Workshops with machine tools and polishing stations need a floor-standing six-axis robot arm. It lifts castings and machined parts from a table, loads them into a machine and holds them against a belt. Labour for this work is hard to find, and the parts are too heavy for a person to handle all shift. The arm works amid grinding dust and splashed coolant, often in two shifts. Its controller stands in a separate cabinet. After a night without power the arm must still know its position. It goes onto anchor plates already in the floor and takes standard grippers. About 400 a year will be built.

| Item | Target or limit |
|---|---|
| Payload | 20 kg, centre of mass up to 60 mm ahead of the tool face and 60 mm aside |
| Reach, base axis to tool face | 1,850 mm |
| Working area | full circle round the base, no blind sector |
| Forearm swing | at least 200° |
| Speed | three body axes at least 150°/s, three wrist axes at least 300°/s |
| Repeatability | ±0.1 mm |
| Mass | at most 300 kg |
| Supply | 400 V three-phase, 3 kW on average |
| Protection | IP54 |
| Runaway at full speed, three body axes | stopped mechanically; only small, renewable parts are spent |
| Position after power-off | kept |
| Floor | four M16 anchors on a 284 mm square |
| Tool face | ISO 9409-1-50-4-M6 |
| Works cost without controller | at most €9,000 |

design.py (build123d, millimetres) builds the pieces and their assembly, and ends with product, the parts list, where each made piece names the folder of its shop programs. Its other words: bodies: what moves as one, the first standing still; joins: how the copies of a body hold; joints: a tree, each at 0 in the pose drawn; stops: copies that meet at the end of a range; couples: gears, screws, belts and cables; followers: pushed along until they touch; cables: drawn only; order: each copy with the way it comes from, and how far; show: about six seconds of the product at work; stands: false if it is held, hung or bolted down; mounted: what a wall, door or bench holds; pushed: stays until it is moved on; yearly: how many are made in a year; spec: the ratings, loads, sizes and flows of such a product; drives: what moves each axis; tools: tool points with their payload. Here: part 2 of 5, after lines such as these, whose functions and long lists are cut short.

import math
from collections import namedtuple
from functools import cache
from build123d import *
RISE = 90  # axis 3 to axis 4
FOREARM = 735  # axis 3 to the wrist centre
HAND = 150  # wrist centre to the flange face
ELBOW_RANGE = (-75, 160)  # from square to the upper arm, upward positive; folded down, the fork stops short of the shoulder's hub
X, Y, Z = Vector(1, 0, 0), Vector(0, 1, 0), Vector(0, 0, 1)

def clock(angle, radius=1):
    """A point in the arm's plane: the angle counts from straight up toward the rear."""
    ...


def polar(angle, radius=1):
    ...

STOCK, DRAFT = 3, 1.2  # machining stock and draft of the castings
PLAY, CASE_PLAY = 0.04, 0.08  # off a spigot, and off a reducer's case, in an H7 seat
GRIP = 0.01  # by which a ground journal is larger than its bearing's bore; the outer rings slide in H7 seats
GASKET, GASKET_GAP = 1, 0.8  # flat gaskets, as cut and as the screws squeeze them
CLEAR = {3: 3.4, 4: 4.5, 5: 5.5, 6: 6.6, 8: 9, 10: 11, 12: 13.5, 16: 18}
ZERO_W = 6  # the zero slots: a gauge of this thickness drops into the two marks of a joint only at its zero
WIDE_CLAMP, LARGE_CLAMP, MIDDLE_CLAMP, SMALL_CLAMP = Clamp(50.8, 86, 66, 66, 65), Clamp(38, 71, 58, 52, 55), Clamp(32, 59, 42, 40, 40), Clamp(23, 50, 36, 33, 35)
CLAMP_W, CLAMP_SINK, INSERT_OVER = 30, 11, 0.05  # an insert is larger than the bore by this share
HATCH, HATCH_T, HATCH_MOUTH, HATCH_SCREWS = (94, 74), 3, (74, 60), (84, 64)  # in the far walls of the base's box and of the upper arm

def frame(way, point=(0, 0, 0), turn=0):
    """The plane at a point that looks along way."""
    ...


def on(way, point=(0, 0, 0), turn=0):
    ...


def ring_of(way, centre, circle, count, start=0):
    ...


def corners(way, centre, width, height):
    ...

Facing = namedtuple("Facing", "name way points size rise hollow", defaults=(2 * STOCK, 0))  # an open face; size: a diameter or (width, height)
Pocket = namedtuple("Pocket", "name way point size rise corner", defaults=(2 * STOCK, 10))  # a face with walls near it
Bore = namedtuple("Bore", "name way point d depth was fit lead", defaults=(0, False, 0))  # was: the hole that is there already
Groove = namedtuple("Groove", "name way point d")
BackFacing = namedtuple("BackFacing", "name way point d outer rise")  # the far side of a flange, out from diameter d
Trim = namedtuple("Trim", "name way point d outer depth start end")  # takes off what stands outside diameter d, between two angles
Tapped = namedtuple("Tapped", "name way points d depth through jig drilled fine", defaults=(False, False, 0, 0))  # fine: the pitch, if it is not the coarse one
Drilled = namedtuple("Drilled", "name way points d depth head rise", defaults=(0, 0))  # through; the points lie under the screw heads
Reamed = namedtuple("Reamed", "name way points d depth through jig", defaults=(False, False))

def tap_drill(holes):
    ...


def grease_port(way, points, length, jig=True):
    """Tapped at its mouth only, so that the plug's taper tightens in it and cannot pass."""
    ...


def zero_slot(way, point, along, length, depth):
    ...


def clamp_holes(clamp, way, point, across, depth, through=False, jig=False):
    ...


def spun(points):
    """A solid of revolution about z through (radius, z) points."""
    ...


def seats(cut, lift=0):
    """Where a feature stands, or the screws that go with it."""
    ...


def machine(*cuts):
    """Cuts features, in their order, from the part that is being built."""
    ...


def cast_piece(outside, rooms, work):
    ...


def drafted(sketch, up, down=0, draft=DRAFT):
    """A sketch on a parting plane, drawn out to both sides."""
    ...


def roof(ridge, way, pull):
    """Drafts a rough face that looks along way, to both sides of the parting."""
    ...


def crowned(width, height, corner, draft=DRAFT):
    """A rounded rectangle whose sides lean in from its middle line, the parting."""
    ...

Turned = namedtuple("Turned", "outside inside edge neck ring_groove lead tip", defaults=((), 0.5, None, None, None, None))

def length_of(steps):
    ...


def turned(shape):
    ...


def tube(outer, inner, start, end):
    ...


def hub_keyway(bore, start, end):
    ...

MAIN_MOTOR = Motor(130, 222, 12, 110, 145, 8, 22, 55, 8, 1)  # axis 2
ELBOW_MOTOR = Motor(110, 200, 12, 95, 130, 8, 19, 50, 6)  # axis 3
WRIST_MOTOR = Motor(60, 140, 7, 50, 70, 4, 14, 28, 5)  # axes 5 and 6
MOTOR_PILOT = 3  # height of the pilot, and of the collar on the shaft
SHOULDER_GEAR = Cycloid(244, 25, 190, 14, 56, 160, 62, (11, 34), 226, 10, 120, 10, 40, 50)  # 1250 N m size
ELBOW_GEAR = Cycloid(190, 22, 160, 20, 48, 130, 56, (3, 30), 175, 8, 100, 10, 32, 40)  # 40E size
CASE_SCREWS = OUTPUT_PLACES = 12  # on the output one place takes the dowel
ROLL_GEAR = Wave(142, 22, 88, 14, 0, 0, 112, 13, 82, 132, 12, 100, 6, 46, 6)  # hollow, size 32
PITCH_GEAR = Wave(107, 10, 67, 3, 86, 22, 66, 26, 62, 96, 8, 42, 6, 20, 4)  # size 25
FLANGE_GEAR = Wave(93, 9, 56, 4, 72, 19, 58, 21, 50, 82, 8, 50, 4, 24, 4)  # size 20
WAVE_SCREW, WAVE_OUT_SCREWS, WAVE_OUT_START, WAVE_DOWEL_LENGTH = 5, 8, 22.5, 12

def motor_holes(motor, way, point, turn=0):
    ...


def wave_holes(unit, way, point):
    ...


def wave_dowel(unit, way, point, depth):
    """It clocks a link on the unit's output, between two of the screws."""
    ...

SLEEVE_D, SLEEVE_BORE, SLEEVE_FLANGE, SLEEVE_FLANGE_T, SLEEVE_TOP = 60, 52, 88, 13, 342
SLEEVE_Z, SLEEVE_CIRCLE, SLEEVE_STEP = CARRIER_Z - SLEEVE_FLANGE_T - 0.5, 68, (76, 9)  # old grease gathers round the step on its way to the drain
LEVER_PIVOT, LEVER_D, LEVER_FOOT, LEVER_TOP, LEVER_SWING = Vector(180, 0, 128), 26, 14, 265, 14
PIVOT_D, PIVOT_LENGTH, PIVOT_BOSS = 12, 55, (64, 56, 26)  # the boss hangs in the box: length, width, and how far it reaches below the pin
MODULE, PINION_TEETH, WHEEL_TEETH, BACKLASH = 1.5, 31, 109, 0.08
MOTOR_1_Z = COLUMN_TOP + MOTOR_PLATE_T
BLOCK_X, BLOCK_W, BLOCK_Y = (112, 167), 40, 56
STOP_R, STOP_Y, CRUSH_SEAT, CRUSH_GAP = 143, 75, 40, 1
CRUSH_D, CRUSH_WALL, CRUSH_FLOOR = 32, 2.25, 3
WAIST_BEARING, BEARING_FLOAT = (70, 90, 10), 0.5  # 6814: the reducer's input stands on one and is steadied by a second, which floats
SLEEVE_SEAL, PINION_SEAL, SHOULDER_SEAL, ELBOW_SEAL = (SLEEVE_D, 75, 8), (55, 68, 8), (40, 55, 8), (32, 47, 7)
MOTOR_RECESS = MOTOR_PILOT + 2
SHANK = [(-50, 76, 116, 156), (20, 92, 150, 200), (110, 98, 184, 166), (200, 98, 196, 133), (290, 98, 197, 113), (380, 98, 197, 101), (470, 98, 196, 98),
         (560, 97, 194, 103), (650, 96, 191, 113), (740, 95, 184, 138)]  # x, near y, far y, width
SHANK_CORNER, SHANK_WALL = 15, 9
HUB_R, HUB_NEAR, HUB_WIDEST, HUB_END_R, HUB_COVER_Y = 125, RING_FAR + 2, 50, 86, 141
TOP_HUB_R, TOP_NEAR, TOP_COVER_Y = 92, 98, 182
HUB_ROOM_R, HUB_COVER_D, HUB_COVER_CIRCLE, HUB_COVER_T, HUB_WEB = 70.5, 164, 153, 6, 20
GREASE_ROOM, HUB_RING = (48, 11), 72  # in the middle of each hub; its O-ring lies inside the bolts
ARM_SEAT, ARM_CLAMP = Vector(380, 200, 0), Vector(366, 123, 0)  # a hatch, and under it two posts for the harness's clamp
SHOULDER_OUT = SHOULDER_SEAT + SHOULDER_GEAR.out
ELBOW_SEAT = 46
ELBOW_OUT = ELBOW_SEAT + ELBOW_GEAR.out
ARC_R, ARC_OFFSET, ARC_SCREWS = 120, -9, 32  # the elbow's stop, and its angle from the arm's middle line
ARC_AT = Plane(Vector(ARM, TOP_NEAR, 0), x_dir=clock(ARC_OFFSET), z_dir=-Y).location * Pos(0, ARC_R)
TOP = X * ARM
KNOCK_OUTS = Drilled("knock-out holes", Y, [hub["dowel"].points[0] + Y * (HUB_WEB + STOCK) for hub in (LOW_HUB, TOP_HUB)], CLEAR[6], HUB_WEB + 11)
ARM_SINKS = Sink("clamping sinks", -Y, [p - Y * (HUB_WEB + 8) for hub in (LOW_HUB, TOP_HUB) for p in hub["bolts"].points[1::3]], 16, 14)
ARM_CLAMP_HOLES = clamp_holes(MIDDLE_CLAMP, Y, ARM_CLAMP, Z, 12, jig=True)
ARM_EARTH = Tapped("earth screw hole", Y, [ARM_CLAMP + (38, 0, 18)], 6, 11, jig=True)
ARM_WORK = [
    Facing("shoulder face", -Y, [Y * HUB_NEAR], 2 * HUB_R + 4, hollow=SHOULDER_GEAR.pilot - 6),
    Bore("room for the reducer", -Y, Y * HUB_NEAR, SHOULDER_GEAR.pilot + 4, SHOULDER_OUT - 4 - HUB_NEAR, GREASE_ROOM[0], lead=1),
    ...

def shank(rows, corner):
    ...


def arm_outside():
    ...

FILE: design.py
@cache
def arm_rooms():
    # The cores: the hollow from hub to hub, and the recesses over the two reducers
    rows = [(x, near + SHANK_WALL, far - SHANK_WALL, width - 2 * SHANK_WALL) for x, near, far, width in SHANK[1:]]
    rows[0], rows[1], rows[-2] = (45, 97, 152, 120), (110, 106.5, *rows[1][2:]), (650, TOP_NEAR + 17, *rows[-2][2:])
    with BuildPart() as room:
        add(shank(rows, SHANK_CORNER - 6))
        with BuildPart():  # the harness's way out of the shoulder's hub
            with BuildSketch(frame(X, (HUB_ROOM_R, 116, 0))):
                Circle(18)
            way = extrude(amount=BLOCK_X[1] - HUB_ROOM_R - 10)
            fillet(way.edges().group_by(Axis.X)[-1], 12)
        with Locations(ARM_SEAT):  # the hatch's frame
            Box(HATCH[0] + 8, 34, 120, mode=Mode.SUBTRACT)
        with BuildPart(mode=Mode.SUBTRACT):  # a pad behind the elbow's stop
            with BuildSketch(Plane(ARC_AT)):
                RectangleRounded(ARC_SCREWS + 34, 38, 12)
            extrude(amount=-23, taper=10)
        with Locations(*seats(ARM_CLAMP_HOLES), *seats(ARM_EARTH)):
            Cone(10, 8, 18, align=(Align.CENTER, Align.CENTER, Align.MAX), mode=Mode.SUBTRACT)
        for centre, start, end in ((Vector(), HUB_COVER_Y - 10, 200), (TOP, TOP_COVER_Y - 11, 200), (TOP, 90, ELBOW_OUT + HUB_WEB + 3)):
            add(on(Y, centre) * tube(HUB_COVER_D + 2 * SHANK_WALL, 0, start, end), mode=Mode.SUBTRACT)
        for centre, floor, cover, wide, narrow in ((Vector(), SHOULDER_OUT + HUB_WEB + 1.6, HUB_COVER_Y, HUB_R - 25, HUB_END_R + 1),
                                                   (TOP, ELBOW_OUT + HUB_WEB + 1.6, TOP_COVER_Y, TOP_HUB_R - SHANK_WALL, TOP_HUB_R - SHANK_WALL)):
            add(on(Y, centre) * spun([(0, floor), (wide - 4, floor), (wide, floor + 4), (narrow, cover - 20), (HUB_ROOM_R, cover - 14), (HUB_ROOM_R, cover + 45), (0, cover + 48)]))
    r, floor = SHOULDER_GEAR.pilot / 2 - 1, SHOULDER_OUT - 4 - STOCK
    small, deep = GREASE_ROOM[0] / 2, GREASE_ROOM[1]
    return (room.part, on(Y) * spun([(0, HUB_NEAR - 42), (r, HUB_NEAR - 35), (r, floor), (small, floor), (small, SHOULDER_OUT + deep), (0, SHOULDER_OUT + deep)]),
            on(Y, TOP) * spun([(0, TOP_NEAR - 37), (small, TOP_NEAR - 35), (small, ELBOW_OUT + deep), (0, ELBOW_OUT + deep)]))


def make_upper_arm():
    return cast_piece(arm_outside(), arm_rooms(), [KNOCK_OUTS, ARM_SINKS, *ARM_WORK])


# ---------------------------------------------------------------- Elbow: its origin lies on axis 3, in the plane of axis 4
ELBOW_FRONT, ELBOW_REAR, ELBOW_TOP, ELBOW_CHIN, ELBOW_HALF, ELBOW_ROUND, ELBOW_WALL = -155, 38, 208, -2, 68, 28, 7
BELLY_R, CUP_R = 94, 103
NOSE_R, NOSE_X, ROLL_SEAT = 74.5, -198, -170
ROLL_CENTRES = 67  # motor 4 above axis 4, for a belt of 310
MOTOR_4_Z = RISE + ROLL_CENTRES
CAP_R, CAP_X, CAP_CROWN = 29, -169, 0.4
TUBE_R, LOBE_R, LOBE_REACH, LOBE_ANGLE, TUBE_END, TUBE_WALL, TUBE_BLEND = 88, 36, 97, -60, -186, 6, 10
LID_T, LID_RIM, LID_BEVEL, LID_WALL, LID_HEADS, LID_FLUTE = 45, 24, 20, 4.5, 10, 16  # the screws lie deep in flutes of its rim
LID_SCREWS = [clock(angle, TUBE_R - 7) for angle in (35, 110, 197)] + [clock(LOBE_ANGLE, LOBE_REACH + LOBE_R - 7)]
BARS_X, BAR, BAR_TOP = (-95, -26), (20, 118), 215
SIDE_PAD, SIDE_PAD_AT = (52, 20), Vector(-81, -ELBOW_HALF - 6, 116)
MOTOR_3_Y, MOTOR_3_TURN = -2, 120  # its plugs look into the lobe
MOTOR_4_X, TENSION_T, ROLL_PLATE, ROLL_PLATE_SCREWS = -108, 6, (102, 82), (89, 23)
REAR_LOW, REAR_MOUTH_HALF, REAR_T, REAR_HEADS = 98, 54, 16, 6
REAR_SCREWS = [(side * 60, z) for side in (1, -1) for z in (108, 174)]  # y, z
# A window in the far wall reaches axis 4's belt and the plugs of motors 4 to 6. Its plate carries the harness's entry and the user's socket
SIDE_OUTLINE, SIDE_RIM, SIDE_Y, SIDE_T = [(-150, 38), (-96, 38), (-64, 80), (-64, 144), (-150, 144)], 10, ELBOW_HALF + 8, 6  # x, z
SIDE_SCREWS = [Vector(x, 0, z) for x, z in ((-144, 44), (-99, 43), (-69, 82), (-70, 138), (-144, 138), (-145, 102))]
ENTRY_AT, SOCKET_AT, SOCKET_THREAD = Vector(-114, 0, 72), Vector(-92, 0, 117), 16
ELBOW_PORT_ANGLE, ELBOW_PORT_Y, ELBOW_PORT_R = 105, 12, 58  # the grease's way to the planets of reducer 3
# Axis 3's stop is a block on the upper arm with a buffer at each end. The forearm with 20 kg at full speed, its rotor and its fall bring 210 J, which squeeze a buffer by 13.5
# and press it on its lug with 32 kN at the most. The lugs grow out of the reducer's cup, lean on the side window's rim, and stand on a thickened wall
ARC_LENGTH, ARC_WIDTH, ARC_T = 52, 42, 28
BUFFER, BUFFER_L, BUFFER_PLATE, BUFFER_SCREWS, BUFFER_GAP = (40, 26), 31, 3, 22, 1
BUFFER_R = ARC_R - 2
LUG_ROOT, LUG_TOP, LUG_WALL, CHIN_FILL = ELBOW_HALF - 9, TOP_NEAR - 2, REAR_MOUTH_HALF, 48
LUG_FACE, LUG_BACKS = (78, 140), ([(-153.5, 36), (-91, 36)], [(-62, 156), (-62, 76)])  # how far their faces reach from the axis; their other corners in x, z
SIDE_SEAT = Pocket("side plate seat", Y, Vector(-107, SIDE_Y, 91), (90, 110))
# A cast shelf and wall shut axis 4's belt off from the plugs and their leads. The wall carries a block for the plugs' bracket and the clamp of the wrist's leads
GUARD_X, GUARD_Z, GUARD_T, GUARD_FAR, GUARD_TOP = -122, 46, 6, 30, 140
HOLDER_Y, HOLDER_T, HOLDER_Z = -SMALL_CLAMP.height / 2, 18, (48, 112)
WRIST_CLAMP = Vector(GUARD_X + CLAMP_W / 2, HOLDER_Y, RISE - 4)
BRACKET_T, BRACKET_HOLE, BRACKET_SCREWS = 2, 12.4, [Vector(x, HOLDER_Y, 55) for x in (-116, -103)]
PLUG_PLACES = [(-119, 35), (-136, 35), (-110.5, 20.5), (-127.5, 20.5), (-117, 6), (-134, 6)]  # x, z: power and encoder by turns
ROLL_AXIS = Z * RISE

ELBOW_CASE_HOLES = Tapped("reducer 3 holes", Y, ring_of(Y, Y * ELBOW_SEAT, ELBOW_GEAR.circle, CASE_SCREWS), 8, 20)
MOTOR_3_HOLES = Tapped("motor 3 holes", -Y, motor_holes(ELBOW_MOTOR, Y, Y * MOTOR_3_Y, MOTOR_3_TURN), 8, 15, jig=True)
ROLL_CASE_HOLES = Tapped("reducer 4 holes", -X, wave_holes(ROLL_GEAR, -X, ROLL_AXIS + X * ROLL_SEAT), WAVE_SCREW, 15)
ROLL_PLATE_HOLES = Tapped("tension plate holes", X, corners(X, (MOTOR_4_X - TENSION_T, 0, MOTOR_4_Z), *ROLL_PLATE_SCREWS), 5, 11, jig=True)
LID_HOLES = Tapped("lid holes", -Y, [p + Y * TUBE_END for p in LID_SCREWS], 5, 11)
REAR_HOLES = Tapped("rear cover holes", X, [Vector(ELBOW_REAR, y, z) for y, z in REAR_SCREWS], 5, 11)
EAR_HOLES = Drilled("clamping holes", -Y, [clock(angle, CUP_R + 11) - Y * 8 for angle in (80, 120, 160)], CLEAR[6], 16)  # these ears hold the casting, and are milled off last
EAR_TRIM = Trim("clamping ears", Y, Y * 8, 2 * CUP_R + 5, 2 * CUP_R + 45, 16, -20, 80)  # leaves three low pads
STUD_WAY = Drilled("way for the clamping stud", Y, [clock(LOBE_ANGLE, ELBOW_GEAR.circle / 2) + Y * ELBOW_SEAT], tap_drill(ELBOW_CASE_HOLES), 54)  # one reducer hole goes through, and its screw seals it
ELBOW_CASE_RING = Groove("O-ring groove", Y, Y * (ELBOW_SEAT - ELBOW_GEAR.back - 0.1), ELBOW_GEAR.pilot - 10)  # against the back of the reducer's case
ELBOW_EARTH = Tapped("earth screw hole", -Y, [clock(LOBE_ANGLE - 90, 66) + Y * MOTOR_3_Y], 6, 11, jig=True)
ELBOW_CLIP = Tapped("clip hole", -Y, [clock(LOBE_ANGLE - 90, 61) + clock(LOBE_ANGLE, 17) + Y * MOTOR_3_Y], 4, 8, jig=True)
WRIST_CLAMP_HOLES = clamp_holes(SMALL_CLAMP, Y, WRIST_CLAMP, Z, 12, jig=True)
BRACKET_HOLES = Tapped("plug bracket holes", Y, BRACKET_SCREWS, 4, 10, jig=True)
SIDE_HOLES = Tapped("side plate holes", Y, [p + Y * SIDE_Y for p in SIDE_SCREWS], 4, 9)
PLANET_FLOOR = ELBOW_CASE_RING.point.Y - STOCK
ELBOW_PLUG = grease_port(clock(ELBOW_PORT_ANGLE), [clock(ELBOW_PORT_ANGLE, CUP_R + 1.5) + Y * ELBOW_PORT_Y], CUP_R + 5 - ELBOW_PORT_R)
ELBOW_WORK = [
    Bore("room for the reducer's flange", Y, Y * (ELBOW_HALF + 1), ELBOW_GEAR.flange + 2, ELBOW_HALF + 1 - ELBOW_SEAT, 148),
    Bore("reducer 3 pilot", Y, Y * ELBOW_SEAT, ELBOW_GEAR.pilot, ELBOW_SEAT - ELBOW_CASE_RING.point.Y, 26, True, 1),
    Bore("room for the planets", Y, ELBOW_CASE_RING.point, ELBOW_GEAR.carrier + 10, STOCK, 26),
    ELBOW_CASE_RING,
    STUD_WAY,
    ELBOW_CASE_HOLES,
    Drilled("grease way", Y, [clock(ELBOW_PORT_ANGLE, ELBOW_PORT_R) + Y * PLANET_FLOOR], 6, PLANET_FLOOR - ELBOW_PORT_Y),
    SIDE_SEAT,
    SIDE_HOLES,
    zero_slot(Y, Vector(0, ELBOW_HALF - 2, CUP_R + 4), Z, 36, 4),
    zero_slot(Y, ROLL_AXIS + Vector(NOSE_X + 4, NOSE_R - 1.5, 0), X, 20, 3),
    Facing("lid face", -Y, [Vector(-22, TUBE_END, 0)], (230, 190)),
    Pocket("motor 3 face", -Y, Y * MOTOR_3_Y, 151),
    Bore("motor 3 pilot", -Y, Y * MOTOR_3_Y, ELBOW_MOTOR.pilot, MOTOR_RECESS, 26, True, 0.5),
    Bore("seal seat", -Y, Y * (MOTOR_3_Y + MOTOR_RECESS), ELBOW_SEAL[1], ELBOW_SEAL[2] + 4, 26, True, 0.5),
    Bore("input way", -Y, Y * (MOTOR_3_Y + MOTOR_RECESS + ELBOW_SEAL[2] + 4), ELBOW_SEAL[0] + 6, 10, 26),
    LID_HOLES,
    Facing("nose", -X, [ROLL_AXIS + X * NOSE_X], 2 * NOSE_R + 6, hollow=125),
    Bore("reducer 4 seat", -X, ROLL_AXIS + X * NOSE_X, ROLL_GEAR.flange, ROLL_SEAT - NOSE_X, 84, True, 1),
    ROLL_CASE_HOLES,
    Pocket("rear face", X, Vector(ELBOW_REAR, 0, (ELBOW_TOP + REAR_LOW) / 2 + 2), (2 * ELBOW_HALF + 24, ELBOW_TOP - REAR_LOW + 8)),
    Pocket("tension plate seat", X, Vector(MOTOR_4_X - TENSION_T, 0, MOTOR_4_Z), (2 * REAR_MOUTH_HALF - 2, ROLL_PLATE[1]), corner=31.5),
    REAR_HOLES,
    Facing("top pads", Z, [Vector(x, 0, BAR_TOP) for x in BARS_X], (BAR[0] + 8, BAR[1] + 8)),
    Tapped("equipment holes", Z, [Vector(x, y, BAR_TOP) for x in BARS_X for y in (-40, 40)], 6, 7),
    Tapped("side pad holes", -Y, [SIDE_PAD_AT + X * dx for dx in (-16, 16)], 5, 7, jig=True),
    Tapped("zero mark hole", -X, [Vector(CAP_X - CAP_CROWN, 0, MOTOR_4_Z + 16)], 5, 5, jig=True),
    MOTOR_3_HOLES,
    ROLL_PLATE_HOLES,
    ELBOW_EARTH,
    ELBOW_CLIP,
    WRIST_CLAMP_HOLES,
    BRACKET_HOLES,
    ELBOW_PLUG,
]


def lobed(inset=0, bosses=0):
    """The outline of the motor tube and its lid, seen from -y; bosses of that radius stand in at the screws."""
    tip = clock(LOBE_ANGLE, LOBE_REACH)
    with BuildSketch() as outline:
        Circle(TUBE_R - inset)
        with Locations((tip.X / 2, tip.Z / 2)):
            SlotCenterToCenter(LOBE_REACH, 2 * (LOBE_R - inset), rotation=90 - LOBE_ANGLE)
        fillet([v for v in outline.vertices() if abs(Vector(v).length - TUBE_R + inset) < 0.01 and v.X < 0], 18 + inset)
        if bosses:
            with Locations(*[(p.X, p.Z) for p in LID_SCREWS]):
                Circle(bosses, mode=Mode.SUBTRACT)
    return outline.sketch


def gable(inset=0, low=REAR_LOW):
    """The elbow's box seen along axis 4: y across, z up."""
    half, top = ELBOW_HALF - inset, ELBOW_TOP - inset
    with BuildSketch() as outline:
        Polygon((-half, low), (half, low), (half, top - 1.5), (0, top), (-half, top - 1.5), align=None)
        fillet([v for v in outline.vertices() if v.Y == top - 1.5], ELBOW_ROUND - inset)
        fillet([v for v in outline.vertices() if v.Y == low], 6)
    return outline.sketch


def side_outline(inset=0):
    """The side plate, seen from +y."""
    with BuildSketch() as outline:
        Polygon(*[(x, -z) for x, z in SIDE_OUTLINE[::-1]], align=None)
        if inset:
            offset(amount=-inset, kind=Kind.INTERSECTION)
        fillet(outline.vertices(), 6)
    return outline.sketch


def elbow_side(inset, rear):
    """The elbow's box seen along axis 3; its underside is a tangent to the belly."""
    touch = clock(-140, BELLY_R - inset)
    with BuildSketch(Plane.XZ) as outline:
        Polygon((ELBOW_FRONT + inset, ELBOW_CHIN + inset / 2), (touch.X, touch.Z), (rear, 0), (rear, ELBOW_TOP + 9), (ELBOW_FRONT + inset, ELBOW_TOP + 9), align=None)
        fillet(outline.vertices().group_by(Axis.X)[0].sort_by(Axis.Y)[0], 18 - inset)
    return outline.sketch


def stop_lug(end, back):
    """A lug's foot, seen along axis 3. It faces its buffer squarely at that end of the range."""
    angle, side = 180 - end + ARC_OFFSET, math.copysign(1, -end)
    face = [clock(angle, out) + clock(angle + 90, side * (ARC_LENGTH / 2 + BUFFER_L + BUFFER_GAP - 0.6)) for out in LUG_FACE]
    with BuildSketch() as foot:
        Polygon(*[*[(p.X, p.Z) for p in face], *back][::-int(side)], align=None)
        fillet(foot.vertices(), 3)
    return foot.sketch


@cache
def elbow_outside():
    with BuildPart() as elbow:
        add(drafted(elbow_side(0, ELBOW_REAR + STOCK + 1.5), ELBOW_HALF + 5, ELBOW_HALF + 5))
        extrude(Plane.YZ * gable(low=-CUP_R), amount=200, both=True, mode=Mode.INTERSECT)
        fillet([e for e in elbow.edges() if e.center().X < ELBOW_FRONT + 60 and e.bounding_box().size.X < 100 and (abs(e.center().Y) > 60 or e.center().Z > 190)], 8)
        add(on(X, ROLL_AXIS) * spun([(0, NOSE_X - STOCK - 2), (NOSE_R, NOSE_X - STOCK), (NOSE_R, ELBOW_FRONT + 4), (ELBOW_HALF - 6, ELBOW_FRONT + 28), (0, ELBOW_FRONT + 28)]))
        fillet(elbow.edges(Select.NEW), 3)
        add(on(X, Z * MOTOR_4_Z) * spun([(0, CAP_X - CAP_CROWN), (CAP_R - 3, CAP_X), (CAP_R, CAP_X + 3), (CAP_R, ELBOW_FRONT + 6), (0, ELBOW_FRONT + 6)]))
        fillet(elbow.edges(Select.NEW), 3)
        with BuildPart():
            for y, inset in ((0, -4.5), (TUBE_END - STOCK, 0)):
                with BuildSketch(Plane.XZ.offset(-y)):
                    add(lobed(inset))
            loft()
        fillet([e for e in elbow.edges(Select.NEW) if e.bounding_box().max.Y < 2 - ELBOW_HALF], TUBE_BLEND)
        add(on(Y) * spun([(0, -ELBOW_HALF + 1), (BELLY_R - 1, -ELBOW_HALF + 1), (CUP_R + 1, -8), (CUP_R + 1.5, 0), (CUP_R, ELBOW_HALF - 3), (CUP_R - 3, ELBOW_HALF + 0.5), (0, ELBOW_HALF + 0.5)]))
        for x in BARS_X:
            with BuildSketch(Plane.XZ, mode=Mode.PRIVATE) as bar:
                with Locations((x, BAR_TOP - 9)):
                    Trapezoid(BAR[0] + 20, 26, 68)
                fillet(bar.vertices(), 4)
            add(drafted(bar.sketch, BAR[1] / 2, BAR[1] / 2))
        with BuildSketch(frame(-Y, SIDE_PAD_AT + Y * 8)):
            SlotOverall(SIDE_PAD[0] + 2, SIDE_PAD[1] + 2)
        extrude(amount=8, taper=8)
        fillet(elbow.edges(Select.NEW), 3)
        with BuildSketch(frame(Y, Y * (ELBOW_HALF - 5))):
            add(side_outline(-0.6))
        extrude(amount=SIDE_Y + STOCK - ELBOW_HALF + 5, taper=2)
        with BuildSketch(Plane.XZ, mode=Mode.PRIVATE) as ears:
            with Locations(*[(p.X * 0.97, p.Z * 0.97) for p in EAR_HOLES.points]):
                Circle(12)
        add(drafted(ears.sketch, 7, 7))
        for end, back in zip(ELBOW_RANGE, LUG_BACKS):
            with BuildSketch(Plane.XZ.offset(-LUG_ROOT)):
                add(stop_lug(end, back))
            extrude(amount=LUG_ROOT - LUG_TOP, taper=1.2)
        for x, z, size in ((-122, 38, (60, 14)), (-64, 114, (14, 60))):  # heels from the lugs to the window's rim
            with BuildSketch(Plane.XZ.offset(5 - ELBOW_HALF)), Locations((x, z)):
                RectangleRounded(*size, 3)
            extrude(amount=ELBOW_HALF - 5 - SIDE_Y - STOCK, taper=2)
    return elbow.part


@cache
def elbow_room():
    # The core: box, motor tube and the mouths, less the wall that carries drive 3 and the pads for motor 4
    half = ELBOW_HALF - ELBOW_WALL
    with BuildPart() as room:
        extrude(elbow_side(ELBOW_WALL, ELBOW_REAR - 16), amount=half + 5, both=True)
        extrude(Plane.YZ * gable(ELBOW_WALL, -CUP_R), amount=200, both=True, mode=Mode.INTERSECT)
        add(on(Y) * tube(2 * CUP_R, 0, MOTOR_3_Y - STOCK, ELBOW_HALF), mode=Mode.SUBTRACT)
        for (x, y, z), size in (((ELBOW_FRONT, CHIN_FILL, -CUP_R), (CUP_R, 30, CUP_R + 38)), ((-74, LUG_WALL, 0), (110, 30, 168))):  # behind the stop lugs
            with Locations((x, y, z)):
                Box(*size, align=Align.MIN, mode=Mode.SUBTRACT)
        with BuildSketch(Plane.XZ.offset(STOCK - MOTOR_3_Y)):
            add(lobed(TUBE_WALL - 2))
        extrude(amount=MOTOR_3_Y - TUBE_END - STOCK - 20, taper=0.55)
        with BuildSketch(Plane.XZ.offset(-TUBE_END - 22)):
            add(lobed(TUBE_WALL + 0.5, 5.2))
        extrude(amount=55)
        with BuildSketch(frame(X, (ELBOW_REAR - 20, 0, (ELBOW_TOP - ELBOW_WALL + REAR_LOW + 6) / 2 - 0.75))):
            RectangleRounded(2 * REAR_MOUTH_HALF, ELBOW_TOP - ELBOW_WALL - REAR_LOW - 7.5, 16)
        extrude(amount=45)
        with BuildSketch(frame(Y, Y * (half - 1))):
            add(side_outline(SIDE_RIM))
        extrude(amount=45, taper=DRAFT)
        with Locations(*[(MOTOR_4_X - TENSION_T + STOCK, side * (half - 2), MOTOR_4_Z) for side in (1, -1)]):
            Box(50, 42, 37, align=(Align.MAX, Align.CENTER, Align.CENTER), mode=Mode.SUBTRACT)
        with Locations(*[(x, side * 46, ELBOW_TOP - 2) for x in BARS_X for side in (1, -1)]):
            Box(BAR[0], 6, 18, mode=Mode.SUBTRACT)
        seat = ROLL_GEAR.flange / 2 - STOCK
        add(on(X, ROLL_AXIS) * spun([(0, NOSE_X - 38), (seat, NOSE_X - 35), (seat, ROLL_SEAT - STOCK), (ROLL_GEAR.pilot / 2 + 2, ROLL_SEAT - STOCK),
                                     (ROLL_GEAR.pilot / 2 + 2, ELBOW_FRONT + 12), (0, ELBOW_FRONT + 12)]))
        add(on(X, Z * MOTOR_4_Z) * tube(16, 0, CAP_X + 14, ELBOW_FRONT + 12))
        seat, pilot, floor = ELBOW_GEAR.flange / 2 - STOCK, ELBOW_GEAR.pilot / 2 - STOCK, ELBOW_SEAT - ELBOW_GEAR.back
        add(on(Y) * spun([(0, -20), (15, -20), (15, floor), (pilot - 10, floor), (pilot - 10, floor + STOCK), (pilot, floor + STOCK), (pilot, ELBOW_SEAT + STOCK), (seat, ELBOW_SEAT + STOCK),
                          (seat, ELBOW_HALF + 1), (seat - 1, ELBOW_HALF + 28), (0, ELBOW_HALF + 28)]))
        with BuildPart(mode=Mode.SUBTRACT):  # the belt's guard
            with Locations((GUARD_X, -half - 2, GUARD_Z)):
                Box(GUARD_X - ELBOW_FRONT - 2, half + 2 + GUARD_FAR, GUARD_T, align=(Align.MAX, Align.MIN, Align.MIN))
                Box(GUARD_T, half + HOLDER_Y - 2, GUARD_TOP - GUARD_Z, align=(Align.MAX, Align.MIN, Align.MIN))
            with Locations((ELBOW_FRONT + 2, 0, GUARD_Z)):
                Box(ELBOW_WALL - 1, 2 * GUARD_FAR, 2 * GUARD_T, align=(Align.MIN, Align.CENTER, Align.CENTER))
            with Locations((GUARD_X - 2, HOLDER_Y, HOLDER_Z[0])):
                Box(CLAMP_W + 2, HOLDER_T, HOLDER_Z[1] - HOLDER_Z[0], align=(Align.MIN, Align.MAX, Align.MIN))
    return room.part


def make_elbow_housing():
    return cast_piece(elbow_outside(), elbow_room(), [EAR_HOLES, *ELBOW_WORK, EAR_TRIM])

# The covers lie on z = 0, with a boss inside at each screw.
def cover_casting(outline, rim, height, bevel, wall, screws, boss, edge, lean=0):
    """The outside and the core. A high rim leans in, for its draft."""
    with BuildPart() as cover:
        for z, inset in ((-STOCK, -0.3), (rim, lean), (height, bevel)):
            with BuildSketch(Plane.XY.offset(z)):
                add(outline(inset))
        loft(ruled=True)
        fillet(cover.edges().group_by(Axis.Z)[-1], edge)
    with BuildPart() as room:
        for z, inset in ((-STOCK - 16, wall + 0.6), (-STOCK, wall), (rim - 1, wall + 0.5), (height - wall, bevel + 2)):
            with BuildSketch(Plane.XY.offset(z)):
                add(outline(inset))
        loft(ruled=True)
        fillet(room.edges().group_by(Axis.Z)[-1], 3)
        with Locations(*screws):
            add(spun([(0, -STOCK - 17), (boss + 0.6, -STOCK - 17), (boss, -STOCK), (boss - 0.6, height), (0, height)]), mode=Mode.SUBTRACT)
    return cover.part, room.part


def cover_work(centre, size, screws, heads, height, recess):
    return [Facing("joint face", -Z, [centre], size), Drilled("screw holes", Z, [p + Z * heads for p in screws], CLEAR[5], heads, recess, height - heads)]


def gasket(outline, width, screws, screw=5):
    with BuildPart() as sheet:
        with BuildSketch():
            add(outline(0))
            with BuildSketch(mode=Mode.SUBTRACT):
                add(outline(width))
                with Locations(*screws):
                    Circle(screw + 1.5, mode=Mode.SUBTRACT)
            with Locations(*screws):
                Circle(CLEAR[screw] / 2, mode=Mode.SUBTRACT)
        extrude(amount=GASKET)
    return sheet.part


LID_POINTS = [Vector(p.X, p.Z) for p in LID_SCREWS]
LID_WORK = cover_work(Vector(-17, 0), (230, 192), LID_POINTS, LID_HEADS, LID_HEADS + 1.5, 11)
REAR_MIDDLE = (ELBOW_TOP + REAR_LOW) / 2
REAR_POINTS = [Vector(y, z - REAR_MIDDLE) for y, z in REAR_SCREWS]
REAR_WORK = cover_work(Vector(), (2 * ELBOW_HALF + 16, ELBOW_TOP - REAR_LOW + 16), REAR_POINTS, REAR_HEADS, REAR_T, 10)


def rear_outline(inset):
    return Pos(0, -REAR_MIDDLE) * gable(inset, REAR_LOW + inset)


def lid_casting():
    outside, core = cover_casting(lobed, LID_RIM, LID_T, LID_BEVEL, LID_WALL, LID_POINTS, LID_FLUTE / 2 + 4.8, 4, 0.5)
    with BuildPart() as lid:
        add(outside)
        with BuildSketch(Plane.XY.offset(LID_HEADS + 1.5)):
            for p in LID_POINTS:
                with Locations(p + p.normalized() * 5):
                    SlotCenterToCenter(10, LID_FLUTE, rotation=math.degrees(math.atan2(p.Y, p.X)))
        extrude(amount=LID_T - LID_HEADS, taper=-1.2, mode=Mode.SUBTRACT)
    return lid.part, core


def rear_casting():
    return cover_casting(rear_outline, 5, REAR_T, 9, 4, REAR_POINTS, 8, 3)


def make_elbow_lid():
    return cast_piece(*lid_casting(), LID_WORK)


def make_elbow_rear_cover():
    return cast_piece(*rear_casting(), REAR_WORK)


def make_lid_gasket():
    return gasket(lobed, TUBE_WALL, LID_POINTS)


def make_rear_gasket():
    return gasket(rear_outline, 6, REAR_POINTS)


SIDE_POINTS = [frame(Y).to_local_coords(p) for p in SIDE_SCREWS]


def make_side_gasket():
    return gasket(side_outline, SIDE_RIM, SIDE_POINTS, 4)


# ---------------------------------------------------------------- Forearm: its origin is the wrist centre
FORK_R, FORK_IN, FORK_OUT, BODY_END, BODY_CORNER, BODY_WALL = 67, 50, 80, 351, 14, 7
WEDGE = [(104, 0), (112, 18), (172, 54), (205, 61), (216, 61), (220, 64.5), (296, 64.5), (301, 68)]  # x, z: the body between the fork's arms
NECK = [(341, 69, 6), (368, 69, 10), (398, 69, 21), (428, 70, 33), (452, 78, 38), (470, 98, 48)]  # x, width, corner
NECK_BORE, END_WALL = 46, 15  # the end wall carries the neck's bending
FLANGE_R, FLANGE_FRONT, FLANGE_BACK, FLANGE_CIRCLE, FLANGE_SCREWS, FLANGE_PILOT = 69, 470, 492, 120, 8, 70
COVER_T, COVER_RIM, COVER_BEVEL, COVER_HEADS = 39, 11, 22, 16
COVER_POINTS = [Vector(-FORK_R + 6.5, 0)] + [Vector(x, side * (FORK_R - 6.5)) for x in (93, 263) for side in (1, -1)]
PITCH_SEAT = 62
MOTOR_5_X, MOTOR_6_X = 190, 275  # for belts of 500 and 670
MOTOR_WINDOW, WRIST_PLATE, WRIST_PLATE_SCREWS = (66, 88), (104, 66), (82, 36)


def fork_work(side, motor_x):
    """Both arms of the fork are machined alike: one takes reducer 5, the other the support bearing."""
    way = Y * side
    return {"face": Facing("cover face", way, [Vector((BODY_END - FORK_R) / 2, side * FORK_OUT, 0)], (BODY_END + FORK_R + 8, 2 * FORK_R + 6)),
            "room": Bore("flange seat", way, way * FORK_OUT, PITCH_GEAR.flange + 0.2, FORK_OUT - PITCH_SEAT, 80, lead=0.5),
            "pilot": Bore("pilot", way, way * PITCH_SEAT, PITCH_GEAR.body, PITCH_SEAT - FORK_IN + 0.5, 80, True, 0.5),
            "gear": Tapped("flange holes", way, wave_holes(PITCH_GEAR, way, way * PITCH_SEAT), WAVE_SCREW, PITCH_SEAT - FORK_IN, True),
            "plate": Tapped("tension plate holes", way, corners(way, (motor_x, side * FORK_OUT, 0), *WRIST_PLATE_SCREWS), 5, 10),
            "cover": Tapped("cover holes", way, [Vector(p.X, side * FORK_OUT, p.Y) for p in COVER_POINTS], 5, 10)}


FAR_FORK, NEAR_FORK = fork_work(1, MOTOR_5_X), fork_work(-1, MOTOR_6_X)
FLANGE_DOWEL = Reamed("dowel hole", X, ring_of(X, X * FLANGE_BACK, 86, 1, 90), 6, 8)
FOREARM_EARTH = Tapped("earth screw hole", Y, [Vector(252, FORK_OUT, -25)], 6, 11)
FOREARM_CLIP = Tapped("clip hole", Y, [Vector(280, FORK_OUT, -52)], 4, 8)
FORK_ZERO = Reamed("zero hole", -Z, [Vector(0, (FORK_IN + PITCH_SEAT) / 2, -FORK_R)], ZERO_W, 7, jig=True)  # beside the head's zero slot
FOREARM_WORK = [
    *FAR_FORK.values(),
    *NEAR_FORK.values(),
    Facing("flange", X, [X * FLANGE_BACK], 2 * FLANGE_R + 6, hollow=44),
    Bore("pilot", X, X * FLANGE_BACK, FLANGE_PILOT, 6, 44, True, 0.5),
    BackFacing("screw seats", X, X * FLANGE_FRONT, 104, 2 * FLANGE_R + 4, 6),
    Drilled("flange holes", X, ring_of(X, X * FLANGE_BACK, FLANGE_CIRCLE, FLANGE_SCREWS), CLEAR[8], FLANGE_BACK - FLANGE_FRONT),
    FLANGE_DOWEL,
    FOREARM_EARTH,
    FOREARM_CLIP,
    FORK_ZERO,
]


def fork_outline(inset=0):
    """The forearm's side and its covers. Their rear end slopes more than the rest."""
    r, end = FORK_R - inset, BODY_END - 2 - inset - 0.75 * max(inset - 7, 0)
    with BuildSketch() as outline:
        Circle(r)
        Rectangle(end, 2 * r, align=(Align.MIN, Align.CENTER))
        fillet(outline.vertices().group_by(Axis.X)[-1], max(BODY_CORNER - inset, 6))
    return outline.sketch


def wedge(inset=0):
    return [(x + inset * 0.6 + 0.4 * inset * (z == 0), max(z - inset, 0)) for x, z in WEDGE]


@cache
def forearm_outside():
    with BuildPart() as forearm:
        with BuildSketch(Plane.XZ) as side:
            Circle(FORK_R)
            Polygon((0, -FORK_R), (BODY_END - 1.5, -FORK_R), (BODY_END, 0), (BODY_END - 1.5, FORK_R), (0, FORK_R), align=None)
            fillet([v for v in side.vertices() if v.X == BODY_END - 1.5], BODY_CORNER)
        extrude(amount=100, both=True)
        extrude(Plane.YZ * crowned(2 * (FORK_OUT + STOCK + 1), 2 * FORK_R + 20, 3), amount=400, both=True, mode=Mode.INTERSECT)
        with BuildPart(mode=Mode.SUBTRACT):
            with BuildSketch(Plane.XZ) as gap:
                Polygon((-90, 80), (-90, -80), (WEDGE[-1][0], -80), *[(x, -z) for x, z in WEDGE[:0:-1]], *WEDGE, (WEDGE[-1][0], 80), align=None)
                fillet([v for v in gap.vertices() if 0 < v.X < 210], 10)
            extrude(amount=60, both=True)
            with BuildSketch(Plane.YZ):
                Polygon((FORK_IN, 0), (FORK_IN + 1.8, 85), (-FORK_IN - 1.8, 85), (-FORK_IN, 0), (-FORK_IN - 1.8, -85), (FORK_IN + 1.8, -85), align=None)
            extrude(amount=400, both=True, mode=Mode.INTERSECT)
        with BuildPart():
            for x, width, corner in NECK:
                with BuildSketch(Plane.YZ.offset(x)):
                    add(crowned(width + 0.6, width, corner - 1))
            loft()
        fillet(forearm.edges(Select.NEW), 6)
        with BuildPart():
            add(on(X) * tube(2 * FLANGE_R, 0, FLANGE_FRONT - 2 * STOCK, FLANGE_BACK + 2 * STOCK))
            roof(X * (FLANGE_FRONT - STOCK - 0.5), -X, Z)
            roof(X * (FLANGE_BACK + STOCK + 0.5), X, Z)
    return forearm.part


@cache
def forearm_room():
    # The core: the motor room, the hollows of the fork's arms, the motors' windows and the neck's bore
    top, half, end = FORK_R - BODY_WALL - 2.5, FORK_OUT - BODY_WALL, BODY_END - END_WALL
    with BuildPart() as room:
        with BuildSketch(Plane.XZ) as middle:
            roof = wedge(BODY_WALL)[:4] + [(WEDGE[5][0] + BODY_WALL, top)]
            Polygon(*[(x, -z) for x, z in roof[:0:-1]], *roof, (end, top), (end, -top), align=None)
            fillet(middle.vertices().group_by(Axis.X)[-1], 8)
        extrude(amount=half, both=True)
        for side, motor_x in ((1, MOTOR_5_X), (-1, MOTOR_6_X)):
            with BuildSketch(frame(Y * side, ((end + 66) / 2, side * half, 0))):
                RectangleRounded(end - 66, 2 * top, 8)
            extrude(amount=FORK_IN + BODY_WALL + 1 - half)
            with BuildSketch(frame(Y * side, (0, side * (half - 1), 0))):
                with Locations((motor_x, 0)):
                    RectangleRounded(*MOTOR_WINDOW, 6)
                with Locations((102, 0), (MOTOR_5_X + MOTOR_6_X - motor_x + side * 12, 0)):
                    RectangleRounded(50, 76, 14)
            extrude(amount=25)
        bosses = [seat for fork in (FAR_FORK, NEAR_FORK) for seat in seats(fork["cover"], -BODY_WALL)[1:] + seats(fork["plate"], -BODY_WALL)]
        with Locations(*bosses, *seats(FOREARM_EARTH, -BODY_WALL), *seats(FOREARM_CLIP, -BODY_WALL)):
            Cone(6.5, 7.5, 10, align=(Align.CENTER, Align.CENTER, Align.MAX), mode=Mode.SUBTRACT)
        bore, mouth = NECK_BORE / 2, NECK_BORE / 2 + 6
        add(on(X) * spun([(0, end - 1), (mouth, end - 1), (bore, BODY_END + 5), (bore, 425), (mouth, FLANGE_FRONT), (mouth, FLANGE_BACK + 40), (0, FLANGE_BACK + 42)]))
    return room.part


def fork_room():
    # The second core runs through both eyes of the fork
    pilot, seat = PITCH_GEAR.body / 2 - STOCK, PITCH_GEAR.flange / 2 - STOCK
    half = [(pilot, PITCH_SEAT + STOCK), (seat, PITCH_SEAT + STOCK), (seat, FORK_OUT + 24), (0, FORK_OUT + 28)]
    return on(Y) * spun([(r, -y) for r, y in half[::-1]] + half)


def make_forearm():
    return cast_piece(forearm_outside(), [forearm_room(), fork_room()], FOREARM_WORK)


COVER_WORK = cover_work(Vector((BODY_END - FORK_R) / 2, 0), (BODY_END + FORK_R + 8, 2 * FORK_R + 16), COVER_POINTS, COVER_HEADS, COVER_T, 14)


def fork_cover_casting():
    return cover_casting(fork_outline, COVER_RIM, COVER_T, COVER_BEVEL, 4.5, COVER_POINTS, 9.5, 6)


def make_fork_cover():
    return cast_piece(*fork_cover_casting(), COVER_WORK)


def make_fork_gasket():
    return gasket(fork_outline, 6, COVER_POINTS)


# ---------------------------------------------------------------- Wrist head: its origin is the wrist centre
HEAD_R, HEAD_HALF, HEAD_FRONT = 60, 48, 88
SNOUT = [(-20, 94, 18), (-48, 94, 18), (-70, 94, 22), (-HEAD_FRONT - STOCK - 1, 94, 44)]  # x, width, corner
PITCH_OUT, HEAD_WEB = PITCH_SEAT - PITCH_GEAR.out, 7
TRUNNION_PILOT, TRUNNION_CIRCLE, CARRIER_PILOT = 58, 70, 60

HEAD_BOLTS = Drilled("reducer 5 screws", -Y, ring_of(-Y, Y * (PITCH_OUT - HEAD_WEB), PITCH_GEAR.out_circle, WAVE_OUT_SCREWS, WAVE_OUT_START), CLEAR[6], HEAD_WEB)
TRUNNION_HOLES = Tapped("trunnion holes", -Y, ring_of(-Y, -Y * HEAD_HALF, TRUNNION_CIRCLE, 6, 30), 5, 11)
NOSE_HOLES = Tapped("reducer 6 holes", -X, wave_holes(FLANGE_GEAR, -X, -X * HEAD_FRONT), WAVE_SCREW, 13)
HEAD_DOWEL, WRIST_DOWEL_LENGTH = wave_dowel(PITCH_GEAR, Y, Y * PITCH_OUT, HEAD_WEB - 3), 10  # blind, so that the dowel cannot drop into the mitre gears
PITCH_OUT_RING, HEAD_NOSE_RING = Groove("O-ring groove", Y, Y * PITCH_OUT, 56), Groove("O-ring groove", -X, -X * HEAD_FRONT, 68)
TRUNNION_CORD = 1.5
TRUNNION_RING = Bore("room for the O-ring", -Y, -Y * HEAD_HALF, TRUNNION_PILOT + 4, 1.15, 44)
# The mitre gears' room takes 240 cm3 of grease by measure, at one port with the other open. The two fifths that stay air keep it under 0.2 bar when it warms by 40 K
HEAD_PLUGS = [grease_port(-Z, [Vector(-60, 0, -SNOUT[0][1] / 2)], 26), grease_port(clock(135), [clock(135, HEAD_R)], 20)]
HEAD_WORK = [
    Facing("far side", Y, [Y * HEAD_HALF], 2 * HEAD_R + 6),
    Bore("room for reducer 5", Y, Y * HEAD_HALF, PITCH_GEAR.body + 2, HEAD_HALF - PITCH_OUT - 3, 16, lead=0.5),
    Bore("output pilot", Y, Y * (PITCH_OUT + 3), PITCH_GEAR.output, 3, 16, True, 0.5),
    PITCH_OUT_RING,
    HEAD_DOWEL,
    zero_slot(Y, Vector(0, HEAD_HALF - 10, -HEAD_R), Z, 10, 10),
    Facing("near side", -Y, [-Y * HEAD_HALF], 2 * HEAD_R + 6, hollow=44),
    TRUNNION_RING,
    Bore("trunnion seat", -Y, Y * (TRUNNION_RING.depth - HEAD_HALF), TRUNNION_PILOT, 19, 44, True, 0.3),
    Pocket("screw seats", -Y, Y * (PITCH_OUT - HEAD_WEB), TRUNNION_PILOT - 3),
    HEAD_BOLTS,
    TRUNNION_HOLES,
    Facing("nose", -X, [-X * HEAD_FRONT], 112, hollow=46),
    Bore("carrier seat", -X, -X * HEAD_FRONT, CARRIER_PILOT, 10, 46, True, 0.5),
    HEAD_NOSE_RING,
    NOSE_HOLES,
    *HEAD_PLUGS,
]


@cache
def head_outside():
    end = HEAD_HALF + STOCK
    with BuildPart() as head:
        add(on(Y) * spun([(0, -end - 1), (HEAD_R - 6, -end - 1), (HEAD_R, -end + 5), (HEAD_R, end - 5), (HEAD_R - 6, end + 1), (0, end + 1)]))
        with BuildPart():
            for x, width, corner in SNOUT:
                with BuildSketch(Plane.YZ.offset(x)):
                    add(crowned(width + 1, width, corner))
            loft()
        fillet(head.edges(Select.NEW), 6)
        for way, reach in ((Y, end + 0.5), (-Y, end + 0.5), (-X, HEAD_FRONT + STOCK)):
            roof(way * reach, way, Z)
    return head.part


@cache
def head_room():
    # The core: the room of the mitre gears, open to both sides and to the nose
    inner, web = HEAD_R - 12, PITCH_OUT - HEAD_WEB - STOCK
    with BuildPart() as room:
        add(on(Y) * spun([(0, -77), (25, -75), (25, -30), (inner - 5, -30), (inner, -25), (inner, web - 5), (inner - 5, web), (11, web), (11, 70), (0, 71)]))
        add(on(-X) * spun([(0, 20), (26, 20), (26, HEAD_FRONT + 25), (0, HEAD_FRONT + 27)]))
        with Locations(*seats(HEAD_PLUGS[1], -8)):
            Cone(9, 11, 8, align=(Align.CENTER, Align.CENTER, Align.MAX), mode=Mode.SUBTRACT)
    return room.part


def make_wrist_head():
    return cast_piece(head_outside(), head_room(), HEAD_WORK)


# ---------------------------------------------------------------- Gears of axis 1
# The teeth are hobbed and case-hardened but not ground
WHEEL_Z, WHEEL_WIDTH, WHEEL_BORE, WHEEL_CIRCLE = 302, 16, 76, 88
PINION_Z, PINION_WIDTH, PINION_NECK = 300, 20, 14
PINION_LENGTH, PINION_FLOOR = MOTOR_1_Z - MOTOR_PILOT - PINION_Z, 16
WHEEL = Turned([(MODULE * (WHEEL_TEETH + 2), WHEEL_WIDTH)], [(WHEEL_BORE, WHEEL_WIDTH - 6), (140, 6)])
WHEEL_HOLES = Drilled("hub screws", Z, ring_of(Z, Z * (WHEEL_WIDTH - 6), WHEEL_CIRCLE, 6), CLEAR[5], WHEEL_WIDTH - 6)
# The seal's track is wider than the teeth, so that they pass the lip without touching it.
PINION = Turned([(MODULE * (PINION_TEETH + 2), PINION_WIDTH + PINION_NECK), (PINION_SEAL[0], PINION_LENGTH - PINION_WIDTH - PINION_NECK)],
                [(31, PINION_FLOOR), (MAIN_MOTOR.shaft, PINION_LENGTH - PINION_FLOOR)], neck=(40, PINION_WIDTH, PINION_WIDTH + PINION_NECK), lead=(PINION_SEAL[0] - 4, 5.5))


def tooth_gaps(teeth, start, end):
    """The gaps of an involute spur gear of 20 degrees, with a tooth on +x."""
    pitch = MODULE * teeth / 2
    base, root, out = pitch * math.cos(math.radians(20)), pitch - 1.25 * MODULE, pitch + 1.2 * MODULE

    def half_gap(r):
        involute = lambda radius: math.tan(a := math.acos(min(base / radius, 1))) - a
        return math.degrees((math.pi * MODULE / 2 + BACKLASH) / (2 * pitch) + involute(r) - involute(pitch))

    radii = [max(base, root) + (out - max(base, root)) * k / 4 for k in range(5)]
    with BuildPart() as gaps:
        with BuildSketch(Plane.XY.offset(start)):
            with BuildSketch(mode=Mode.PRIVATE) as gap:
                with BuildLine():
                    flanks = [Spline([polar(side * half_gap(r), r) for r in radii]) for side in (1, -1)]
                    Line(flanks[0] @ 1, flanks[1] @ 1)
                    Polyline(flanks[0] @ 0, *[polar(side * half_gap(base), root) for side in (1, -1) if base > root], flanks[1] @ 0)
                make_face()
            with PolarLocations(0, teeth, 180 / teeth):
                add(gap.sketch)
        extrude(amount=end - start)
    return gaps.part


def make_centre_gear():
    with BuildPart() as gear:
        add(turned(WHEEL))
        add(tooth_gaps(WHEEL_TEETH, 0, WHEEL_WIDTH), mode=Mode.SUBTRACT)
        machine(WHEEL_HOLES)
    return gear.part


def make_pinion():
    with BuildPart() as pinion:
        add(turned(PINION))
        add(tooth_gaps(PINION_TEETH, 0, PINION_WIDTH), mode=Mode.SUBTRACT)
        add(hub_keyway(MAIN_MOTOR.shaft, 0, PINION_LENGTH), mode=Mode.SUBTRACT)
    return pinion.part


# ---------------------------------------------------------------- Turned pieces
BEARING = (15, 28, 7)  # 6902-2RS, for the three wrist shafts
MITRE_BEARING, MITRE_SEAL = (15, 35, 11), (20, 30, 7)  # behind each mitre gear an open 6202 locates the shaft and runs in the gears' grease, and a lip seal closes the room
SUPPORT_BEARING = (50, 72, 12)  # 6910
CLIPS = {BEARING: (29.4, 1.2), MITRE_BEARING: (37, 1.5)}  # retaining rings DIN 472: the groove's diameter, and their thickness
SHOULDER_D, BEARING_LIP = 18.6, 24  # shaft shoulders touch the inner ring only, housing lips the outer ring
OUTER_BEARING, CAP_END = 92, 94  # from the wrist centre
MITRE_TEETH, MITRE_MODULE, MITRE_BACK, MITRE_FRONT, MITRE_BORE = 20, 2, 33, 14, 12
MITRE_SPIRAL, SHIM = 35, (18, MITRE_BORE, 0.5)  # a shim DIN 988 behind each gear is chosen to set the mesh
CARTRIDGE_END, MITRE_BEARING_END = MITRE_BACK - 4.5, MITRE_BACK + MITRE_BEARING[2]
MITRE_SEAL_END = MITRE_BEARING_END + 2 + MITRE_SEAL[2]

# The sleeve meets its seal before the pilot centres the turret, so its end has the lead-in of ISO 6194-1
WAIST_SLEEVE = Turned([(SLEEVE_FLANGE - PLAY, SLEEVE_FLANGE_T - SLEEVE_STEP[1]), SLEEVE_STEP, (SLEEVE_D, SLEEVE_TOP - SLEEVE_Z - SLEEVE_FLANGE_T)],
                      [(SLEEVE_BORE, SLEEVE_TOP - SLEEVE_Z)], 1, tip=(SLEEVE_D - 4, 4))
LEVER = Turned([(LEVER_D, LEVER_TOP - LEVER_PIVOT.Z + LEVER_FOOT)], edge=1)
LEVER_EYE = Drilled("pivot hole", X, [Vector(LEVER_D / 2, 0, LEVER_FOOT)], PIVOT_D + 0.2, LEVER_D)
CRUSH_CUP = Turned([(CRUSH_D, CRUSH_SEAT - CRUSH_GAP)], [(0, CRUSH_FLOOR), (CRUSH_D - 2 * CRUSH_WALL, CRUSH_SEAT - CRUSH_GAP - CRUSH_FLOOR)], 0.6)
CRUSH_BOLT = Drilled("screw hole", -Z, [Vector()], CLEAR[8], CRUSH_FLOOR)
WAIST_SLEEVE_HOLES = Tapped("flange holes", -Z, ring_of(-Z, (0, 0, 0), SLEEVE_CIRCLE, 4, 45), 4, 9)

COLLAR_X, SPACER_T, COLLAR_RECESS = NOSE_X - 1, 5, 6  # in the elbow
COLLAR_LENGTH = FOREARM - FLANGE_BACK + COLLAR_X - SPACER_T
COLLAR_SPIGOT, COLLAR_ROOM, COLLAR_WEB, COLLAR_HOLE = SPACER_T + 5, 58, 14, 35
COLLAR = Turned([(2 * FLANGE_R, COLLAR_LENGTH), (FLANGE_PILOT - PLAY, COLLAR_SPIGOT)],
                [(ROLL_GEAR.output + PLAY, COLLAR_RECESS), (COLLAR_HOLE, COLLAR_WEB), (COLLAR_ROOM, COLLAR_LENGTH + COLLAR_SPIGOT - COLLAR_RECESS - COLLAR_WEB)], 0.8)
COLLAR_BOLTS = Drilled("reducer 4 screws", Z, ring_of(Z, Z * (COLLAR_LENGTH - 8), ROLL_GEAR.out_circle, WAVE_OUT_SCREWS, WAVE_OUT_START), CLEAR[6], COLLAR_LENGTH - 8 - COLLAR_RECESS, 11, 8)
COLLAR_THREADS = Tapped("forearm holes", Z, ring_of(Z, Z * COLLAR_LENGTH, FLANGE_CIRCLE, FLANGE_SCREWS), 8, 16)
COLLAR_DOWEL = Reamed("dowel hole", Z, ring_of(Z, Z * COLLAR_LENGTH, 86, 1, 270), 6, 8)
ROLL_SLEEVE_CIRCLE, ROLL_SLEEVE_LENGTH, ROLL_SLEEVE_FLANGE = 47, 100, 5
COLLAR_CLOCK = wave_dowel(ROLL_GEAR, -Z, Z * COLLAR_RECESS, WAVE_DOWEL_LENGTH / 2)
COLLAR_WORK = [COLLAR_BOLTS, COLLAR_THREADS, COLLAR_DOWEL, Tapped("sleeve holes", Z, ring_of(Z, Z * (COLLAR_RECESS + COLLAR_WEB), ROLL_SLEEVE_CIRCLE, 4), 4, 9, jig=True),
               COLLAR_CLOCK, zero_slot(-Z, Vector(FLANGE_R, 0, 10), X, 10, 10)]
ROLL_SLEEVE = Turned([(COLLAR_ROOM - 0.4, ROLL_SLEEVE_FLANGE), (COLLAR_HOLE - 1, ROLL_SLEEVE_LENGTH - ROLL_SLEEVE_FLANGE)], [(30, ROLL_SLEEVE_LENGTH)], 0.6)
ROLL_SLEEVE_HOLES = Drilled("flange holes", -Z, ring_of(-Z, (0, 0, 0), ROLL_SLEEVE_CIRCLE, 4), CLEAR[4], ROLL_SLEEVE_FLANGE)

# The wrist's caps and cartridges each start at their end toward the wrist centre
PITCH_CAP_Y, CAP_FLANGE = PITCH_SEAT + PITCH_GEAR.thick, 8
PITCH_BEARINGS = OUTER_BEARING - 2 * BEARING[2]


def clip_groove(size, bearing_z):
    d, thick = CLIPS[size]
    return d, bearing_z - thick - 0.1, bearing_z


def cartridge_bores(outer_bearing):
    """The seats of a mitre shaft's locating bearing, of its seal, and of its outer bearing, which floats."""
    return [(MITRE_BEARING[1], MITRE_BEARING_END - CARTRIDGE_END), (MITRE_SEAL[1], MITRE_SEAL_END - MITRE_BEARING_END), (BEARING[1], outer_bearing + BEARING_FLOAT - MITRE_SEAL_END)]


PITCH_CAP = Turned([(PITCH_GEAR.flange, CAP_FLANGE), (38, CAP_END - PITCH_CAP_Y - CAP_FLANGE)],
                   [(PITCH_GEAR.pilot + PLAY, PITCH_GEAR.back + 0.2), (BEARING[1], OUTER_BEARING - PITCH_CAP_Y - PITCH_GEAR.back - 0.2), (BEARING_LIP, CAP_END - OUTER_BEARING)],
                   ring_groove=clip_groove(BEARING, PITCH_BEARINGS - PITCH_CAP_Y))
PITCH_CAP_RING = Groove("O-ring groove", -Z, Vector(), 78)
PITCH_CAP_WORK = [Drilled("flange holes", -Z, wave_holes(PITCH_GEAR, -Z, Vector()), CLEAR[5], CAP_FLANGE), PITCH_CAP_RING]
SUPPORT_Y, SUPPORT_SPIGOT, TRUNNION_FLANGE = 63.5, 3, 7
SUPPORT_JOURNAL, SUPPORT_FLOAT = SUPPORT_BEARING[0] + GRIP, 0.5  # reducer 5 locates the head, so this bearing floats
SUPPORT_CAP_Y, SUPPORT_CAP_END = PITCH_SEAT - SUPPORT_SPIGOT, PITCH_CAP_Y + CAP_FLANGE
SUPPORT_CAP = Turned([(PITCH_GEAR.body - PLAY, SUPPORT_SPIGOT), (PITCH_GEAR.flange, SUPPORT_CAP_END - PITCH_SEAT)],
                     [(81, SUPPORT_Y - SUPPORT_CAP_Y - 1), (SUPPORT_BEARING[1], SUPPORT_BEARING[2] + 1 + SUPPORT_FLOAT), (66, SUPPORT_CAP_END - SUPPORT_Y - SUPPORT_BEARING[2] - SUPPORT_FLOAT)])
SUPPORT_CAP_HOLES = Drilled("flange holes", Z, wave_holes(PITCH_GEAR, Z, Z * (SUPPORT_CAP_END - SUPPORT_CAP_Y)), CLEAR[5], SUPPORT_CAP_END - PITCH_SEAT)
TRUNNION = Turned([(TRUNNION_PILOT - PLAY, HEAD_HALF - CARTRIDGE_END), (80, TRUNNION_FLANGE), (55, SUPPORT_Y - HEAD_HALF - TRUNNION_FLANGE), (SUPPORT_JOURNAL, SUPPORT_BEARING[2] + 1),
                   (38, CAP_END - SUPPORT_Y - SUPPORT_BEARING[2] - 1)],
                  [*cartridge_bores(OUTER_BEARING), (BEARING_LIP, CAP_END - OUTER_BEARING - BEARING_FLOAT)], ring_groove=clip_groove(MITRE_BEARING, MITRE_BACK - CARTRIDGE_END))
TRUNNION_BOLTS = Drilled("flange holes", Z, ring_of(Z, Z * (HEAD_HALF + TRUNNION_FLANGE - CARTRIDGE_END), TRUNNION_CIRCLE, 6, 30), CLEAR[5], TRUNNION_FLANGE)
CARRIER_FLANGE, NOSE_BEARING = 7, 88
FLANGE_GEAR_X = HEAD_FRONT + CARRIER_FLANGE + FLANGE_GEAR.thick
CARRIER = Turned([(44, HEAD_FRONT - 8 - CARTRIDGE_END), (CARRIER_PILOT - PLAY, 8), (FLANGE_GEAR.flange + 1, CARRIER_FLANGE)],
                 [*cartridge_bores(NOSE_BEARING), (BEARING_LIP, HEAD_FRONT + CARRIER_FLANGE - FLANGE_GEAR.back - 0.5 - NOSE_BEARING - BEARING_FLOAT),
                  (FLANGE_GEAR.pilot + PLAY, FLANGE_GEAR.back + 0.5)],
                 ring_groove=clip_groove(MITRE_BEARING, MITRE_BACK - CARTRIDGE_END))
CARRIER_RING = Groove("O-ring groove", Z, Z * length_of(CARRIER.outside), 66)
CARRIER_WORK = [Drilled("flange holes", Z, wave_holes(FLANGE_GEAR, Z, CARRIER_RING.point), CLEAR[5], CARRIER_FLANGE), CARRIER_RING]

NOSE_RING_T, NOSE_SKIRT = 8, FLANGE_GEAR.thick - 0.5
NOSE_RING = Turned([(98, NOSE_SKIRT + NOSE_RING_T)], [(FLANGE_GEAR.flange + 0.4, NOSE_SKIRT), (FLANGE_GEAR.body + 0.1, NOSE_RING_T)], 0.7)
NOSE_RING_WORK = [Drilled("screw holes", Z, wave_holes(FLANGE_GEAR, Z, Z * (NOSE_SKIRT + NOSE_RING_T)), CLEAR[5], NOSE_RING_T),
                  zero_slot(Z, Vector(FLANGE_GEAR.flange / 2, 0, NOSE_SKIRT + NOSE_RING_T - 3), X, 16, 3)]
TOOL_X, TOOL_SPIGOT = FLANGE_GEAR_X + FLANGE_GEAR.out, 3
TOOL_LENGTH = HAND - TOOL_X + TOOL_SPIGOT
TOOL_FLANGE = Turned([(FLANGE_GEAR.hole - PLAY, TOOL_SPIGOT), (63, HAND - TOOL_X)], [(0, TOOL_LENGTH - 6), (31.5, 6)])  # ISO 9409-1-50-4-M6
TOOL_BOLTS = Drilled("reducer 6 screws", Z, ring_of(Z, Z * (TOOL_LENGTH - 6), FLANGE_GEAR.out_circle, WAVE_OUT_SCREWS, WAVE_OUT_START), CLEAR[4], HAND - TOOL_X - 6, 7.5, 6)
TOOL_CLOCK, TOOL_RING = wave_dowel(FLANGE_GEAR, -Z, Z * TOOL_SPIGOT, WAVE_DOWEL_LENGTH / 2), Groove("O-ring groove", -Z, Z * TOOL_SPIGOT, 34)
TOOL_WORK = [TOOL_BOLTS, Tapped("tool holes", Z, ring_of(Z, Z * TOOL_LENGTH, 50, 4, 45), 6, 11), Reamed("tool dowel hole", Z, ring_of(Z, Z * TOOL_LENGTH, 50, 1, 270), 6, 7),
             TOOL_CLOCK, TOOL_RING, zero_slot(-Z, Vector(34, 0, TOOL_SPIGOT + 8), X, 10, 8)]

# The shafts' seats stop 0.5 short of their hubs, so that the end screws clamp
PULLEY_END, WAVE_HUB, WAVE_BORE = 109, 16, 12
PULLEY_SEAT = (WRIST_MOTOR.shaft - 0.02, PULLEY_END - 0.5 - OUTER_BEARING)
MITRE_SEAT = (MITRE_BORE - 0.02, MITRE_BACK - MITRE_FRONT - 0.5)
WAVE_SEAT = (WAVE_BORE - 0.02, WAVE_HUB - 0.5)
JOURNAL = (BEARING[0] + GRIP, BEARING[2])
PITCH_SHAFT_Y = PITCH_CAP_Y + 2 - WAVE_SEAT[1]
PITCH_SHAFT = Turned([WAVE_SEAT, (SHOULDER_D, PITCH_BEARINGS - PITCH_CAP_Y - 2), (JOURNAL[0], 2 * BEARING[2]), PULLEY_SEAT])
TRACK = (MITRE_SEAL[0], MITRE_SEAL_END + 2 - MITRE_BEARING_END)  # hardened and ground for the lip, which its chamfer leads on
CROSS_SHAFT, NOSE_SHAFT = (Turned([MITRE_SEAT, (JOURNAL[0], MITRE_BEARING[2]), TRACK, (SHOULDER_D, outer_bearing - BEARING[2] - MITRE_BEARING_END - TRACK[1]), JOURNAL, seat])
                           for outer_bearing, seat in ((OUTER_BEARING, PULLEY_SEAT), (NOSE_BEARING, WAVE_SEAT)))
KEY_LENGTH, END_THREAD = 10, {12: 4, 14: 5}
